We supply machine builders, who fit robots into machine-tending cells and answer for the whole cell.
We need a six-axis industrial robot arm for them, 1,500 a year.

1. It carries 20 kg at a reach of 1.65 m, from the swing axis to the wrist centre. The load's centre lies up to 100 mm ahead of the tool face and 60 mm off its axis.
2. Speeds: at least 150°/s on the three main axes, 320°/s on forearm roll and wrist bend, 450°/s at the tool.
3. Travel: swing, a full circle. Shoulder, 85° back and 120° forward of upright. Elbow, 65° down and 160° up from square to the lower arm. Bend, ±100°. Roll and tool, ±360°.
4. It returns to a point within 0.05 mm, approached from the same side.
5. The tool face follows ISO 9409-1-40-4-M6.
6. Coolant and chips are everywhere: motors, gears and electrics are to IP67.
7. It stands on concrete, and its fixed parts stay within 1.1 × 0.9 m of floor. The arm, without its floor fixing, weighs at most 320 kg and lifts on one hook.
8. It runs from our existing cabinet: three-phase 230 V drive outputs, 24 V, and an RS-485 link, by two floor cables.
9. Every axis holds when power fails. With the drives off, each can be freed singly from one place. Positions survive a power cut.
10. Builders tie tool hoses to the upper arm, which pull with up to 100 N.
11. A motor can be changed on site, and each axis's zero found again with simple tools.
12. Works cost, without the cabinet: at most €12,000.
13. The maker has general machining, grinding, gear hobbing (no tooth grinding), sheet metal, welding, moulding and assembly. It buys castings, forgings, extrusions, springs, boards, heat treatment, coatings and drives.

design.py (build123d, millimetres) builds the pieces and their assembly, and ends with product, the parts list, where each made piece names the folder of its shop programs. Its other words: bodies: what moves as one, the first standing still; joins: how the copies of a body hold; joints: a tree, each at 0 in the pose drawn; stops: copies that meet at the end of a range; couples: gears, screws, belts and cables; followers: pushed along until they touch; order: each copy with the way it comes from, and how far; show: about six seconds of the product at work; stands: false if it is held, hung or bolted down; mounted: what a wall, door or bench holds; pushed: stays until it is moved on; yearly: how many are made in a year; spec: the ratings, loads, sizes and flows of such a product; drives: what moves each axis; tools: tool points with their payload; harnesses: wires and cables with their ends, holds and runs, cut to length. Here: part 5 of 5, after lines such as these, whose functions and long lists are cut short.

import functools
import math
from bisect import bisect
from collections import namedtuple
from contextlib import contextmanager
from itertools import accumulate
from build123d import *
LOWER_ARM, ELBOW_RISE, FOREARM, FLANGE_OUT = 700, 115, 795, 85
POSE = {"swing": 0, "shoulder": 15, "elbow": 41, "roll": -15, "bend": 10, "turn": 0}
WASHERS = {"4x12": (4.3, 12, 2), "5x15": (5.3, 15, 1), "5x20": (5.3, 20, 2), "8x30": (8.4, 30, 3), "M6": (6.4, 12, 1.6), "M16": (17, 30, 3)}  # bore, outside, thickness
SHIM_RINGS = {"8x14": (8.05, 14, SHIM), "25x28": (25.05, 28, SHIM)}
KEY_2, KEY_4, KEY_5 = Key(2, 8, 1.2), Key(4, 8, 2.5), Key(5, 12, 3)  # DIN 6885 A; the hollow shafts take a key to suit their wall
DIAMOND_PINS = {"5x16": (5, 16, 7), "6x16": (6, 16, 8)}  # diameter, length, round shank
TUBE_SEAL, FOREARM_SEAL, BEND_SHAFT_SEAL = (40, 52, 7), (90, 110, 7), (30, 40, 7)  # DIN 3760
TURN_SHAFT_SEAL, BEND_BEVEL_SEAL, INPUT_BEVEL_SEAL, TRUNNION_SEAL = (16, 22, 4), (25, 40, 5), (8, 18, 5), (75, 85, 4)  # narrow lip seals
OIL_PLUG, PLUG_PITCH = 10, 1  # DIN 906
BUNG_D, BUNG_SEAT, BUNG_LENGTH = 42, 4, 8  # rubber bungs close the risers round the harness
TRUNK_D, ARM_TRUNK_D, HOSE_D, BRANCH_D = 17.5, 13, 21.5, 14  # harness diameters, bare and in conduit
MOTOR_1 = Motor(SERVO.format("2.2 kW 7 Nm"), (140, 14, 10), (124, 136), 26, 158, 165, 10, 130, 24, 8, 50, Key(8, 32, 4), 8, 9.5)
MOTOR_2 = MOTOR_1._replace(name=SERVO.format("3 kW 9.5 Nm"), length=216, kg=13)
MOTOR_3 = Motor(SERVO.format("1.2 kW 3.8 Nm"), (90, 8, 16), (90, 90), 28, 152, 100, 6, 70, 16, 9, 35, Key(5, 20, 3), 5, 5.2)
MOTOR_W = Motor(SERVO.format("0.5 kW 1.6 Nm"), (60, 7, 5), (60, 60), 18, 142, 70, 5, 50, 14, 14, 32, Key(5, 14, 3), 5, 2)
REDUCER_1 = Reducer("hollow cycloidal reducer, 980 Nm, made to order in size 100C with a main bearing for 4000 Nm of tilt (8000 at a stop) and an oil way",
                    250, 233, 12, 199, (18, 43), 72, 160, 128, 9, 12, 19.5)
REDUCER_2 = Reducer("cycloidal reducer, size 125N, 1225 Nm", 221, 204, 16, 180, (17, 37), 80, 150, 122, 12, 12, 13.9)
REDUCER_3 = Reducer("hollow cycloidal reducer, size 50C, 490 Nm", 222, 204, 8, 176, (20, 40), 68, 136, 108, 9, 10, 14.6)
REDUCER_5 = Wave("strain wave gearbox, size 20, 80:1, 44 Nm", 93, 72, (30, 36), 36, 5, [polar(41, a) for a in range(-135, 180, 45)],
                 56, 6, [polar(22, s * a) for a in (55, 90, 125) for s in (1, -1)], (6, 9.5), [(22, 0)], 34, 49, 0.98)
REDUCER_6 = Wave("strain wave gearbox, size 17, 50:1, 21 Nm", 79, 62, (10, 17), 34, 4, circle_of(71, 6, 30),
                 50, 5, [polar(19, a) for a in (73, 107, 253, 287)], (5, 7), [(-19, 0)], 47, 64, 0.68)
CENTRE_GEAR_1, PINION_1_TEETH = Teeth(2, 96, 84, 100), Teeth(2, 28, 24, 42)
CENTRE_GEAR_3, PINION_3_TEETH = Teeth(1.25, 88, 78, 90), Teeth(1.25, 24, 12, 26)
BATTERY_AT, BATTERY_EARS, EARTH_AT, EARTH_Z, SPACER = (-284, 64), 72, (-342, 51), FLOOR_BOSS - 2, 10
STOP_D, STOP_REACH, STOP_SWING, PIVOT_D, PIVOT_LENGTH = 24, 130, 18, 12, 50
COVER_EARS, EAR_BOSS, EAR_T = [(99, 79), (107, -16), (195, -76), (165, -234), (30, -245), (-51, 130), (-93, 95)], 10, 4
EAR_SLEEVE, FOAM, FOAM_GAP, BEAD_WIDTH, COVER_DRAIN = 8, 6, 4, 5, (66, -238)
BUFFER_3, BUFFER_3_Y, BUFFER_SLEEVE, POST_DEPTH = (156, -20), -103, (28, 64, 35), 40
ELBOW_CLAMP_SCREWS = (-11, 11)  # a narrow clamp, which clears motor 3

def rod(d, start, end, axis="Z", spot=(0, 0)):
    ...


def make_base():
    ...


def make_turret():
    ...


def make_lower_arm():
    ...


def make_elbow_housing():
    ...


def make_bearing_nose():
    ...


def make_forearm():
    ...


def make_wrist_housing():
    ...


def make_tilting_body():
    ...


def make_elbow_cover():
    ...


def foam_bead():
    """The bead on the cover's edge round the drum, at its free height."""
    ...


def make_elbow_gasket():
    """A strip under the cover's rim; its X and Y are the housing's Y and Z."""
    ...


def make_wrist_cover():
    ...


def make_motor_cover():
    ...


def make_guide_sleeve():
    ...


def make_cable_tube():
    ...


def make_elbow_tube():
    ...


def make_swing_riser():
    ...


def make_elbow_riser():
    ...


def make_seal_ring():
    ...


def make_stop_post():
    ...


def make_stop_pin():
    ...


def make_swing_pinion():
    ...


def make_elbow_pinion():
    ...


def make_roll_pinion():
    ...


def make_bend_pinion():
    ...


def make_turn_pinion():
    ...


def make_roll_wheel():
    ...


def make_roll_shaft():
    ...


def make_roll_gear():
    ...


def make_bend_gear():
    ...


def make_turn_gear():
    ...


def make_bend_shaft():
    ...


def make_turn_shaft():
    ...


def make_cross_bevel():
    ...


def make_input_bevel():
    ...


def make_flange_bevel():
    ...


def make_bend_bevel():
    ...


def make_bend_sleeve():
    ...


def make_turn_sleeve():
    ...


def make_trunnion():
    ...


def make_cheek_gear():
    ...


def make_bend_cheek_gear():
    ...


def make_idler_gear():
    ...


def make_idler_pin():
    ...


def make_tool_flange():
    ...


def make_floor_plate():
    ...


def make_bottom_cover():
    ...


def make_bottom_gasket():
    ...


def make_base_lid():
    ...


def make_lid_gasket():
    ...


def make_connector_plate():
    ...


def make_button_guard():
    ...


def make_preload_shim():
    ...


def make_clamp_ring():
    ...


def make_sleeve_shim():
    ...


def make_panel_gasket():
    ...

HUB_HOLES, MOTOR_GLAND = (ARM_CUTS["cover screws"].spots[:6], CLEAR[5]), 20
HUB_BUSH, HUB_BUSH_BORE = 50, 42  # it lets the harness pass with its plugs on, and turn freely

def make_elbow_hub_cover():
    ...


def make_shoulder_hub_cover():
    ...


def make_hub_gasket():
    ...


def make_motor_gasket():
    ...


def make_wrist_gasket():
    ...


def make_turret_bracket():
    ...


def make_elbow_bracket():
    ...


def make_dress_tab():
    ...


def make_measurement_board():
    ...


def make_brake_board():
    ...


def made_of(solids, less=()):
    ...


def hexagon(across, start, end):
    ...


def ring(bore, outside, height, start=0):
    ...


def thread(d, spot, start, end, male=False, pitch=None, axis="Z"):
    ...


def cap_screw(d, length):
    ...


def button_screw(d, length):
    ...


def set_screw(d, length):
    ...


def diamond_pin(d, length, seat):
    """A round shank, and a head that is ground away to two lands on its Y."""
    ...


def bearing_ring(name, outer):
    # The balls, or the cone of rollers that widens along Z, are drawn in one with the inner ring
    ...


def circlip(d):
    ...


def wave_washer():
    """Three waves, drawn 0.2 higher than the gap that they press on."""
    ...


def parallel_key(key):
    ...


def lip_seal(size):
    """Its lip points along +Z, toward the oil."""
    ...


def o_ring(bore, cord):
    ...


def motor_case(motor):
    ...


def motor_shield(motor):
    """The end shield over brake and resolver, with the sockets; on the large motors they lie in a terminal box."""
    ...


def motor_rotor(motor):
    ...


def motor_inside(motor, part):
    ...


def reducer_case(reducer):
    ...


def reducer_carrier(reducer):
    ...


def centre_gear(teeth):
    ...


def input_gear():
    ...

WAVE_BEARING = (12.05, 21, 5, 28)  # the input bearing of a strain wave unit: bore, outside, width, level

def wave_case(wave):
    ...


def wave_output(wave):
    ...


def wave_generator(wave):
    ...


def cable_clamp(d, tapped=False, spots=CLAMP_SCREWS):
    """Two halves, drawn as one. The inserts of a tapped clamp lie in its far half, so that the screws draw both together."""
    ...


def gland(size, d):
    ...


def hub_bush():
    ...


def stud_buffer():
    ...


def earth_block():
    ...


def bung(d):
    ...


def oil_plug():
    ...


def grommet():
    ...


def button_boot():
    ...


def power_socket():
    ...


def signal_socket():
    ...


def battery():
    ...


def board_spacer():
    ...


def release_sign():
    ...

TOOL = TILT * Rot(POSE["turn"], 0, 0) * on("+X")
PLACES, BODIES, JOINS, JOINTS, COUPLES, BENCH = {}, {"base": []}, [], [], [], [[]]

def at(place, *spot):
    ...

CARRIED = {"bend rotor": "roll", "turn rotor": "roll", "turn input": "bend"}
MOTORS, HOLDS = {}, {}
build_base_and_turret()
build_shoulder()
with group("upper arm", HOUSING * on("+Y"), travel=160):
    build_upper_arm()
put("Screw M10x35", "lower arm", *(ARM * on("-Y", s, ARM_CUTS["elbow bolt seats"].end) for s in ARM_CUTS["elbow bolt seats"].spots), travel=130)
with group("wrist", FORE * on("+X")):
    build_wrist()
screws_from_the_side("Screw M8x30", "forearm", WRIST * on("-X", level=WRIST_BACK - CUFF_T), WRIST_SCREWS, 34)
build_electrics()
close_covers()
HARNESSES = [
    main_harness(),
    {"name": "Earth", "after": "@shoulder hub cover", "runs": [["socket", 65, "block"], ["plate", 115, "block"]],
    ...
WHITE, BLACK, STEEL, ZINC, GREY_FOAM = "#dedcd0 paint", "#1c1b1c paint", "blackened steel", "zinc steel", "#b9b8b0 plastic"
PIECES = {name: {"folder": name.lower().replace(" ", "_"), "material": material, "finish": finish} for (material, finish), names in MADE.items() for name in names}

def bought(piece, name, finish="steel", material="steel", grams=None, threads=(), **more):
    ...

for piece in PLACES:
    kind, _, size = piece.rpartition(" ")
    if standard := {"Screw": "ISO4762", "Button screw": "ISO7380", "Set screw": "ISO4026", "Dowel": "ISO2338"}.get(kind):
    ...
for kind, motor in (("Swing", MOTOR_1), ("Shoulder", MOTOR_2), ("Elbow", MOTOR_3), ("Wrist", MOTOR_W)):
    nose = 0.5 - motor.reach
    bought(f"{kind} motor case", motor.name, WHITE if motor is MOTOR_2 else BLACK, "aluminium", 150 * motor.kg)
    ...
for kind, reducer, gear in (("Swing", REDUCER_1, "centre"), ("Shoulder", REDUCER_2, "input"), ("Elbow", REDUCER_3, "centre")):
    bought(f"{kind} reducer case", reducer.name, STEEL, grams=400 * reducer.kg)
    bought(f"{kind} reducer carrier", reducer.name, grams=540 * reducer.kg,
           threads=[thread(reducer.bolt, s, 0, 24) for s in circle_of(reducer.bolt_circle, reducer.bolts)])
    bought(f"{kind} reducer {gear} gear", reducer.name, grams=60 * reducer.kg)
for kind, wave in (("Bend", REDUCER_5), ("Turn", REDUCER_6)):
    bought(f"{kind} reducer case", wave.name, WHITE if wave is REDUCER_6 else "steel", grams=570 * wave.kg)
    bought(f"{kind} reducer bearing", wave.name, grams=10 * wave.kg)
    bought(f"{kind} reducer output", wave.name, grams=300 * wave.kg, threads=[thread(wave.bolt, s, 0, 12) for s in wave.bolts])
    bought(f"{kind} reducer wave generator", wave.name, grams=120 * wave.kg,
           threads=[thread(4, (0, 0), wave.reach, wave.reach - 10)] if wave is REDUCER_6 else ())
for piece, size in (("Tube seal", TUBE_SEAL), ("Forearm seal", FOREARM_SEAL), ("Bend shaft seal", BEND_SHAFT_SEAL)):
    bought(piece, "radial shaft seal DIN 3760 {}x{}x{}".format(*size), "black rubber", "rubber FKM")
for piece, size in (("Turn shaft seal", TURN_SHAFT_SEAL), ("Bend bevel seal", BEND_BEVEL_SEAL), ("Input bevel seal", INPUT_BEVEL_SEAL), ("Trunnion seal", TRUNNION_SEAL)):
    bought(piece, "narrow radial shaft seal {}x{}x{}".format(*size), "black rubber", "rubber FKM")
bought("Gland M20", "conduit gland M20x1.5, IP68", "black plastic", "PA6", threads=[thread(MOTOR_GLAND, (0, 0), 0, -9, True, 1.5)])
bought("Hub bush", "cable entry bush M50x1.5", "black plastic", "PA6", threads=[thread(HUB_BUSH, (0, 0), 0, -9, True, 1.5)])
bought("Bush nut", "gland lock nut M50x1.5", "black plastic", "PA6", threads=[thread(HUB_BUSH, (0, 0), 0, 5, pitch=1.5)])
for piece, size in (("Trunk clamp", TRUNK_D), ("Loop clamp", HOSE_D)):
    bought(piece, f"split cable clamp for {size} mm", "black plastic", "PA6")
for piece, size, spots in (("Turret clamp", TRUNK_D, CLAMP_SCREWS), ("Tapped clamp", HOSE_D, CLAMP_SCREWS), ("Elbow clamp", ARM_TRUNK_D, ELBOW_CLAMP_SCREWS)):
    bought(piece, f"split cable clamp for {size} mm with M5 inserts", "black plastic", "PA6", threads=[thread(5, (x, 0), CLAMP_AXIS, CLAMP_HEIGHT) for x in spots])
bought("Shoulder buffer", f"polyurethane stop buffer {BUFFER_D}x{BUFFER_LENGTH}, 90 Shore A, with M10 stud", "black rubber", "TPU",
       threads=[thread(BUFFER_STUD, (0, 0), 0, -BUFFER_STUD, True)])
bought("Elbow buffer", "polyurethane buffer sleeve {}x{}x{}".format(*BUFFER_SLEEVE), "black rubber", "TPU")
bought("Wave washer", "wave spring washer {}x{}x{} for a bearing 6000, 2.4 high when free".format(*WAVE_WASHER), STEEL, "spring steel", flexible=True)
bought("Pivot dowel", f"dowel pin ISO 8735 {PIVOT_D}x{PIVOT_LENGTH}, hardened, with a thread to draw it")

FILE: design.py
bought("Earth block", "earth terminal block, 10 push-in ways of 2.5 mm2", "brass", "brass", 35)
bought("Foam bead", "closed-cell polyurethane sealing foam, dispensed", GREY_FOAM, "foam")
for piece, size in (("Trunk bung", TRUNK_D), ("Arm bung", ARM_TRUNK_D)):
    bought(piece, f"split sealing grommet for a bore of {BUNG_D} and a cable of {size}", "black rubber", "rubber NBR")
bought("Oil plug", "taper plug DIN 906 M10x1", STEEL, threads=[thread(OIL_PLUG, (0, 0), 0, -8, True, PLUG_PITCH)])
bought("Ear sleeve", f"compression limiter for M6, {EAR_SLEEVE} x {EAR_T + FOAM_GAP}", ZINC)
bought("Grommet", "grommet for a hole of 16", "black rubber", "rubber NBR")
bought("Button boot", "sealing boot with plunger for a hole of 8", "black rubber", "silicone")
bought("Power socket", "heavy-duty modular bulkhead socket, 500 V: 6 pins of 40 A, 16 of 16 A, and leading earth", "grey paint", "aluminium", 260)
bought("Signal socket", "M23 flange socket, 6 pins, IP67", "nickel", "brass", 60)
bought("Battery", "lithium primary battery pack 7.2 V 2.6 Ah with fuse and lead", "blue plastic", "ABS", 55)
bought("Release sign", "self-adhesive aluminium warning sign 120x50x1, printed: prop the arm before you release a brake", "#e8b820 paint", "aluminium")
bought("Board spacer", "hexagon spacer M3x10, male and female", "brass", "brass", threads=[thread(3, (0, 0), 0, -4, True), thread(3, (0, 0), SPACER, SPACER - 7)])
PIECES["Earth screw"] = {"bought": "ISO4762 M5x10", "finish": ZINC}
PIECES["Plate earth screw"] = {"bought": "ISO4762 M4x6", "finish": ZINC}


def copies(piece, shape):
    return [place * shape for place in PLACES[piece]]


if __name__ == "__main__":
    assembly = Compound(children=[
        *copies("Floor plate", make_floor_plate()),  # Floor plate
        *copies("Guide sleeve", make_guide_sleeve()),  # Guide sleeve
        *copies("Base", make_base()),  # Base
        *copies("Cable tube", make_cable_tube()),  # Cable tube
        *copies("Turret", make_turret()),  # Turret
        *copies("Stop pin", make_stop_pin()),  # Stop pin
        *copies("Bottom gasket", make_bottom_gasket()),  # Bottom gasket
        *copies("Bottom cover", make_bottom_cover()),  # Bottom cover
        *copies("Turret bracket", make_turret_bracket()),  # Turret bracket
        *copies("Swing pinion", make_swing_pinion()),  # Swing pinion
        *copies("Stop post", make_stop_post()),  # Stop post
        *copies("Lower arm", make_lower_arm()),  # Lower arm
        *copies("Elbow tube", make_elbow_tube()),  # Elbow tube
        *copies("Elbow housing", make_elbow_housing()),  # Elbow housing
        *copies("Elbow bracket", make_elbow_bracket()),  # Elbow bracket
        *copies("Elbow pinion", make_elbow_pinion()),  # Elbow pinion
        *copies("Roll pinion", make_roll_pinion()),  # Roll pinion
        *copies("Turn pinion", make_turn_pinion()),  # Turn pinion
        *copies("Bend pinion", make_bend_pinion()),  # Bend pinion
        *copies("Bearing nose", make_bearing_nose()),  # Bearing nose
        *copies("Forearm", make_forearm()),  # Forearm
        *copies("Roll gear", make_roll_gear()),  # Roll gear
        *copies("Roll shaft", make_roll_shaft()),  # Roll shaft
        *copies("Roll wheel", make_roll_wheel()),  # Roll wheel
        *copies("Bend shaft", make_bend_shaft()),  # Bend shaft
        *copies("Bend gear", make_bend_gear()),  # Bend gear
        *copies("Turn shaft", make_turn_shaft()),  # Turn shaft
        *copies("Turn gear", make_turn_gear()),  # Turn gear
        *copies("Dress tab", make_dress_tab()),  # Dress tab
        *copies("Wrist housing", make_wrist_housing()),  # Wrist housing
        *copies("Tilting body", make_tilting_body()),  # Tilting body
        *copies("Flange bevel", make_flange_bevel()),  # Flange bevel
        *copies("Tool flange", make_tool_flange()),  # Tool flange
        *copies("Trunnion", make_trunnion()),  # Trunnion
        *copies("Cross bevel", make_cross_bevel()),  # Cross bevel
        *copies("Turn sleeve", make_turn_sleeve()),  # Turn sleeve
        *copies("Bend sleeve", make_bend_sleeve()),  # Bend sleeve
        *copies("Bend bevel", make_bend_bevel()),  # Bend bevel
        *copies("Input bevel", make_input_bevel()),  # Input bevel
        *copies("Cheek gear", make_cheek_gear()),  # Cheek gear
        *copies("Bend cheek gear", make_bend_cheek_gear()),  # Bend cheek gear
        *copies("Idler pin", make_idler_pin()),  # Idler pin
        *copies("Idler gear", make_idler_gear()),  # Idler gear
        *copies("Wrist gasket", make_wrist_gasket()),  # Wrist gasket
        *copies("Wrist cover", make_wrist_cover()),  # Wrist cover
        *copies("Measurement board", make_measurement_board()),  # Measurement board
        *copies("Panel gasket", make_panel_gasket()),  # Panel gasket
        *copies("Connector plate", make_connector_plate()),  # Connector plate
        *copies("Brake board", make_brake_board()),  # Brake board
        *copies("Hub gasket", make_hub_gasket()),  # Hub gasket
        *copies("Shoulder hub cover", make_shoulder_hub_cover()),  # Shoulder hub cover
        *copies("Elbow hub cover", make_elbow_hub_cover()),  # Elbow hub cover
        *copies("Motor gasket", make_motor_gasket()),  # Motor gasket
        *copies("Motor cover", make_motor_cover()),  # Motor cover
        *copies("Elbow gasket", make_elbow_gasket()),  # Elbow gasket
        *copies("Elbow cover", make_elbow_cover()),  # Elbow cover
        *copies("Lid gasket", make_lid_gasket()),  # Lid gasket
        *copies("Base lid", make_base_lid()),  # Base lid
        *copies("Swing riser", make_swing_riser()),  # Swing riser
        *copies("Elbow riser", make_elbow_riser()),  # Elbow riser
        *copies("Clamp ring", make_clamp_ring()),  # Clamp ring
        *copies("Seal ring", make_seal_ring()),  # Seal ring
        *copies("Preload shim", make_preload_shim()),  # Preload shim
        *copies("Sleeve shim", make_sleeve_shim()),  # Sleeve shim
        *copies("Button guard", make_button_guard()),  # Button guard
        *copies("Arm bung", bung(ARM_TRUNK_D)),  # Arm bung
        *copies("Battery", battery()),  # Battery
        *copies("Bearing 32914 inner ring", bearing_ring("32914", outer=False)),  # Bearing 32914 inner ring
        *copies("Bearing 32914 outer ring", bearing_ring("32914", outer=True)),  # Bearing 32914 outer ring
        *copies("Bearing 6000 inner ring", bearing_ring("6000", outer=False)),  # Bearing 6000 inner ring
        *copies("Bearing 6000 outer ring", bearing_ring("6000", outer=True)),  # Bearing 6000 outer ring
        *copies("Bearing 6001 inner ring", bearing_ring("6001", outer=False)),  # Bearing 6001 inner ring
        *copies("Bearing 6001 outer ring", bearing_ring("6001", outer=True)),  # Bearing 6001 outer ring
        *copies("Bearing 6301 inner ring", bearing_ring("6301", outer=False)),  # Bearing 6301 inner ring
        *copies("Bearing 6301 outer ring", bearing_ring("6301", outer=True)),  # Bearing 6301 outer ring
        *copies("Bearing 6703 inner ring", bearing_ring("6703", outer=False)),  # Bearing 6703 inner ring
        *copies("Bearing 6703 outer ring", bearing_ring("6703", outer=True)),  # Bearing 6703 outer ring
        *copies("Bearing 6705 inner ring", bearing_ring("6705", outer=False)),  # Bearing 6705 inner ring
        *copies("Bearing 6705 outer ring", bearing_ring("6705", outer=True)),  # Bearing 6705 outer ring
        *copies("Bearing 6802 inner ring", bearing_ring("6802", outer=False)),  # Bearing 6802 inner ring
        *copies("Bearing 6802 outer ring", bearing_ring("6802", outer=True)),  # Bearing 6802 outer ring
        *copies("Bearing 6805 inner ring", bearing_ring("6805", outer=False)),  # Bearing 6805 inner ring
        *copies("Bearing 6805 outer ring", bearing_ring("6805", outer=True)),  # Bearing 6805 outer ring
        *copies("Bearing 6806 inner ring", bearing_ring("6806", outer=False)),  # Bearing 6806 inner ring
        *copies("Bearing 6806 outer ring", bearing_ring("6806", outer=True)),  # Bearing 6806 outer ring
        *copies("Bearing 6815 inner ring", bearing_ring("6815", outer=False)),  # Bearing 6815 inner ring
        *copies("Bearing 6815 outer ring", bearing_ring("6815", outer=True)),  # Bearing 6815 outer ring
        *copies("Bearing 688 inner ring", bearing_ring("688", outer=False)),  # Bearing 688 inner ring
        *copies("Bearing 688 outer ring", bearing_ring("688", outer=True)),  # Bearing 688 outer ring
        *copies("Bend bevel seal", lip_seal(BEND_BEVEL_SEAL)),  # Bend bevel seal
        *copies("Bend reducer bearing", ring(*WAVE_BEARING)),  # Bend reducer bearing
        *copies("Bend reducer case", wave_case(REDUCER_5)),  # Bend reducer case
        *copies("Bend reducer output", wave_output(REDUCER_5)),  # Bend reducer output
        *copies("Bend reducer wave generator", wave_generator(REDUCER_5)),  # Bend reducer wave generator
        *copies("Bend shaft seal", lip_seal(BEND_SHAFT_SEAL)),  # Bend shaft seal
        *copies("Board spacer", board_spacer()),  # Board spacer
        *copies("Bush nut", made_of([hexagon(60, 0, 5)], [rod(HUB_BUSH, 0, 5)])),  # Bush nut
        *copies("Button boot", button_boot()),  # Button boot
        *copies("Button screw M4x10", button_screw(4, 10)),  # Button screw M4x10
        *copies("Button screw M5x12", button_screw(5, 12)),  # Button screw M5x12
        *copies("Button screw M5x30", button_screw(5, 30)),  # Button screw M5x30
        *copies("Button screw M8x20", button_screw(8, 20)),  # Button screw M8x20
        *copies("Circlip 14", circlip(14)),  # Circlip 14
        *copies("Circlip 25", circlip(25)),  # Circlip 25
        *copies("Circlip 30", circlip(30)),  # Circlip 30
        *copies("Circlip 8", circlip(8)),  # Circlip 8
        *copies("Diamond pin 5x16", diamond_pin(*DIAMOND_PINS["5x16"])),  # Diamond pin 5x16
        *copies("Diamond pin 6x16", diamond_pin(*DIAMOND_PINS["6x16"])),  # Diamond pin 6x16
        *copies("Dowel 6x16", made_of([rod(6, 0, 16)])),  # Dowel 6x16
        *copies("Ear sleeve", ring(6.4, EAR_SLEEVE, EAR_T + FOAM_GAP)),  # Ear sleeve
        *copies("Earth block", earth_block()),  # Earth block
        *copies("Earth screw", cap_screw(5, 10)),  # Earth screw
        *copies("Elbow buffer", ring(*BUFFER_SLEEVE)),  # Elbow buffer
        *copies("Elbow clamp", cable_clamp(ARM_TRUNK_D, tapped=True, spots=ELBOW_CLAMP_SCREWS)),  # Elbow clamp
        *copies("Elbow motor bearing", motor_inside(MOTOR_3, "bearing")),  # Elbow motor bearing
        *copies("Elbow motor brake", motor_inside(MOTOR_3, "brake")),  # Elbow motor brake
        *copies("Elbow motor case", motor_case(MOTOR_3)),  # Elbow motor case
        *copies("Elbow motor resolver", motor_inside(MOTOR_3, "resolver")),  # Elbow motor resolver
        *copies("Elbow motor rotor", motor_rotor(MOTOR_3)),  # Elbow motor rotor
        *copies("Elbow motor shield", motor_shield(MOTOR_3)),  # Elbow motor shield
        *copies("Elbow motor stator", motor_inside(MOTOR_3, "stator")),  # Elbow motor stator
        *copies("Elbow reducer carrier", reducer_carrier(REDUCER_3)),  # Elbow reducer carrier
        *copies("Elbow reducer case", reducer_case(REDUCER_3)),  # Elbow reducer case
        *copies("Elbow reducer centre gear", centre_gear(CENTRE_GEAR_3)),  # Elbow reducer centre gear
        *copies("Foam bead", foam_bead()),  # Foam bead
        *copies("Forearm seal", lip_seal(FOREARM_SEAL)),  # Forearm seal
        *copies("Gland M20", gland(MOTOR_GLAND, BRANCH_D)),  # Gland M20
        *copies("Grommet", grommet()),  # Grommet
        *copies("Hub bush", hub_bush()),  # Hub bush
        *copies("Input bevel seal", lip_seal(INPUT_BEVEL_SEAL)),  # Input bevel seal
        *copies("Key 2x8", parallel_key(KEY_2)),  # Key 2x8
        *copies("Key 4x8", parallel_key(KEY_4)),  # Key 4x8
        *copies("Key 5x12", parallel_key(KEY_5)),  # Key 5x12
        *copies("Loop clamp", cable_clamp(HOSE_D)),  # Loop clamp
        *copies("O-ring 132x2", o_ring(132, 2)),  # O-ring 132x2
        *copies("O-ring 178x2", o_ring(178, 2)),  # O-ring 178x2
        *copies("O-ring 182x2", o_ring(182, 2)),  # O-ring 182x2
        *copies("O-ring 201x2", o_ring(201, 2)),  # O-ring 201x2
        *copies("O-ring 39x1.5", o_ring(39, 1.5)),  # O-ring 39x1.5
        *copies("O-ring 52x2", o_ring(52, 2)),  # O-ring 52x2
        *copies("O-ring 68x2", o_ring(68, 2)),  # O-ring 68x2
        *copies("O-ring 72x2", o_ring(72, 2)),  # O-ring 72x2
        *copies("Oil plug", oil_plug()),  # Oil plug
        *copies("Pivot dowel", made_of([rod(PIVOT_D, 0, PIVOT_LENGTH)], [rod(6, PIVOT_LENGTH - 12, PIVOT_LENGTH)])),  # Pivot dowel
        *copies("Plate earth screw", cap_screw(4, 6)),  # Plate earth screw
        *copies("Power socket", power_socket()),  # Power socket
        *copies("Release sign", release_sign()),  # Release sign
        *copies("Screw M10x25", cap_screw(10, 25)),  # Screw M10x25
        *copies("Screw M10x35", cap_screw(10, 35)),  # Screw M10x35
        *copies("Screw M10x40", cap_screw(10, 40)),  # Screw M10x40
        *copies("Screw M12x10", cap_screw(12, 10)),  # Screw M12x10
        *copies("Screw M12x40", cap_screw(12, 40)),  # Screw M12x40
        *copies("Screw M16x55", cap_screw(16, 55)),  # Screw M16x55
        *copies("Screw M3x6", cap_screw(3, 6)),  # Screw M3x6
        *copies("Screw M4x12", cap_screw(4, 12)),  # Screw M4x12
        *copies("Screw M4x16", cap_screw(4, 16)),  # Screw M4x16
        *copies("Screw M4x30", cap_screw(4, 30)),  # Screw M4x30
        *copies("Screw M4x8", cap_screw(4, 8)),  # Screw M4x8
        *copies("Screw M5x12", cap_screw(5, 12)),  # Screw M5x12
        *copies("Screw M5x14", cap_screw(5, 14)),  # Screw M5x14
        *copies("Screw M5x16", cap_screw(5, 16)),  # Screw M5x16
        *copies("Screw M5x45", cap_screw(5, 45)),  # Screw M5x45
        *copies("Screw M5x50", cap_screw(5, 50)),  # Screw M5x50
        *copies("Screw M6x12", cap_screw(6, 12)),  # Screw M6x12
        *copies("Screw M6x16", cap_screw(6, 16)),  # Screw M6x16
        *copies("Screw M6x20", cap_screw(6, 20)),  # Screw M6x20
        *copies("Screw M6x35", cap_screw(6, 35)),  # Screw M6x35
        *copies("Screw M8x30", cap_screw(8, 30)),  # Screw M8x30
        *copies("Screw M8x40", cap_screw(8, 40)),  # Screw M8x40
        *copies("Set screw M16x16", set_screw(16, 16)),  # Set screw M16x16
        *copies("Set screw M4x5", set_screw(4, 5)),  # Set screw M4x5
        *copies("Set screw M5x6", set_screw(5, 6)),  # Set screw M5x6

        *copies("Shim ring 25x28", ring(*SHIM_RINGS["25x28"])),  # Shim ring 25x28
        *copies("Shim ring 8x14", ring(*SHIM_RINGS["8x14"])),  # Shim ring 8x14
        *copies("Shoulder buffer", stud_buffer()),  # Shoulder buffer
        *copies("Shoulder motor bearing", motor_inside(MOTOR_2, "bearing")),  # Shoulder motor bearing
        *copies("Shoulder motor brake", motor_inside(MOTOR_2, "brake")),  # Shoulder motor brake
        *copies("Shoulder motor case", motor_case(MOTOR_2)),  # Shoulder motor case
        *copies("Shoulder motor resolver", motor_inside(MOTOR_2, "resolver")),  # Shoulder motor resolver
        *copies("Shoulder motor rotor", motor_rotor(MOTOR_2)),  # Shoulder motor rotor
        *copies("Shoulder motor shield", motor_shield(MOTOR_2)),  # Shoulder motor shield
        *copies("Shoulder motor stator", motor_inside(MOTOR_2, "stator")),  # Shoulder motor stator
        *copies("Shoulder reducer carrier", reducer_carrier(REDUCER_2)),  # Shoulder reducer carrier
        *copies("Shoulder reducer case", reducer_case(REDUCER_2)),  # Shoulder reducer case
        *copies("Shoulder reducer input gear", input_gear()),  # Shoulder reducer input gear
        *copies("Signal socket", signal_socket()),  # Signal socket
        *copies("Swing motor bearing", motor_inside(MOTOR_1, "bearing")),  # Swing motor bearing
        *copies("Swing motor brake", motor_inside(MOTOR_1, "brake")),  # Swing motor brake
        *copies("Swing motor case", motor_case(MOTOR_1)),  # Swing motor case
        *copies("Swing motor resolver", motor_inside(MOTOR_1, "resolver")),  # Swing motor resolver
        *copies("Swing motor rotor", motor_rotor(MOTOR_1)),  # Swing motor rotor
        *copies("Swing motor shield", motor_shield(MOTOR_1)),  # Swing motor shield
        *copies("Swing motor stator", motor_inside(MOTOR_1, "stator")),  # Swing motor stator
        *copies("Swing reducer carrier", reducer_carrier(REDUCER_1)),  # Swing reducer carrier
        *copies("Swing reducer case", reducer_case(REDUCER_1)),  # Swing reducer case
        *copies("Swing reducer centre gear", centre_gear(CENTRE_GEAR_1)),  # Swing reducer centre gear
        *copies("Tapped clamp", cable_clamp(HOSE_D, tapped=True)),  # Tapped clamp
        *copies("Trunk bung", bung(TRUNK_D)),  # Trunk bung
        *copies("Trunk clamp", cable_clamp(TRUNK_D)),  # Trunk clamp
        *copies("Trunnion seal", lip_seal(TRUNNION_SEAL)),  # Trunnion seal
        *copies("Tube seal", lip_seal(TUBE_SEAL)),  # Tube seal
        *copies("Turn reducer bearing", ring(*WAVE_BEARING)),  # Turn reducer bearing
        *copies("Turn reducer case", wave_case(REDUCER_6)),  # Turn reducer case
        *copies("Turn reducer output", wave_output(REDUCER_6)),  # Turn reducer output
        *copies("Turn reducer wave generator", wave_generator(REDUCER_6)),  # Turn reducer wave generator
        *copies("Turn shaft seal", lip_seal(TURN_SHAFT_SEAL)),  # Turn shaft seal
        *copies("Turret clamp", cable_clamp(TRUNK_D, tapped=True)),  # Turret clamp
        *copies("Washer 4x12", ring(*WASHERS["4x12"])),  # Washer 4x12
        *copies("Washer 5x15", ring(*WASHERS["5x15"])),  # Washer 5x15
        *copies("Washer 5x20", ring(*WASHERS["5x20"])),  # Washer 5x20
        *copies("Washer 8x30", ring(*WASHERS["8x30"])),  # Washer 8x30
        *copies("Washer M16", ring(*WASHERS["M16"])),  # Washer M16
        *copies("Washer M6", ring(*WASHERS["M6"])),  # Washer M6
        *copies("Wave washer", wave_washer()),  # Wave washer
        *copies("Wrist motor bearing", motor_inside(MOTOR_W, "bearing")),  # Wrist motor bearing
        *copies("Wrist motor brake", motor_inside(MOTOR_W, "brake")),  # Wrist motor brake
        *copies("Wrist motor case", motor_case(MOTOR_W)),  # Wrist motor case
        *copies("Wrist motor resolver", motor_inside(MOTOR_W, "resolver")),  # Wrist motor resolver
        *copies("Wrist motor rotor", motor_rotor(MOTOR_W)),  # Wrist motor rotor
        *copies("Wrist motor shield", motor_shield(MOTOR_W)),  # Wrist motor shield
        *copies("Wrist motor stator", motor_inside(MOTOR_W, "stator")),  # Wrist motor stator
    ])

# Joint torques: motor torque x ratio x efficiency, and no more than the reducer's rating.
DRIVES = {"swing": (700, 2100, 175), "shoulder": (1100, 3000, 175), "elbow": (360, 1080, 175),
          "roll": (85, 160, 360), "bend": (44, 96, 360), "turn": (21, 44, 500)}

# Machine tending, as the six axes' angles and seconds: pick from a table, lift, swing round, reach in and turn the work, draw back, go home.
WORK_CYCLE = [(-35, 42, 8, 0, 40, -35, 0.9), (-35, 10, 0, 0, 80, -35, 0.7), (150, -20, 25, 90, 45, 90, 1.5),
              (150, 35, -45, 180, -10, 270, 1), (150, -15, 10, 90, 45, 180, 0.8), (*POSE.values(), 1.4)]

product = {
    "name": "Six-axis industrial robot arm, 20 kg at 1.65 m",
    "yearly": 1500,
    "pieces": PIECES,
    "bodies": BODIES,
    "joins": JOINS,
    "joints": JOINTS,
    "couples": COUPLES,
    "followers": [{"joint": "stop pin", "between": ["Stop pin-1", "Base-1"], "pushed": True}],
    "stops": [{"joint": "stop pin", "at": end, "between": ["Stop pin-1", "Turret-1"]} for end in (-STOP_SWING, STOP_SWING)],
    # Motor 6 makes up for the bend axis as well as for the roll axis
    "drives": [{"joint": name, "by": [MOTORS[name].stator, MOTORS[name].rotor], "rated": rated, "peak": peak, "speed": speed, "brake": True,
                **({"with": "roll"} if f"{name} rotor" in CARRIED else {})} for name, (rated, peak, speed) in DRIVES.items()],
    "tools": [{"on": "Tool flange-1", "at": at(TOOL, 0, 0, FLANGE_OUT), "payload_kg": 20}],
    "harnesses": HARNESSES,
    "order": BENCH[0],
    "show": [{"move": {name: angle - POSE[name] for name, angle in zip(POSE, angles)}, "seconds": seconds} for *angles, seconds in WORK_CYCLE],
    "stands": False,  # it is anchored to the floor, inside a guard
    "mounted": ["Floor plate-1"],
    "spec": {"grams": 272000 + 120000,  # the arm and its floor plate
             "volts": 230, "watts": 3400,  # from the cabinet's drives, which hold the switch and the fuses
             "ip": 67, "mates": [["Tool flange-1", "PCD 40"]], "loads": [{"on": "Tool flange-1", "newtons": 200, "way": [0, 0, -1]}]},
}
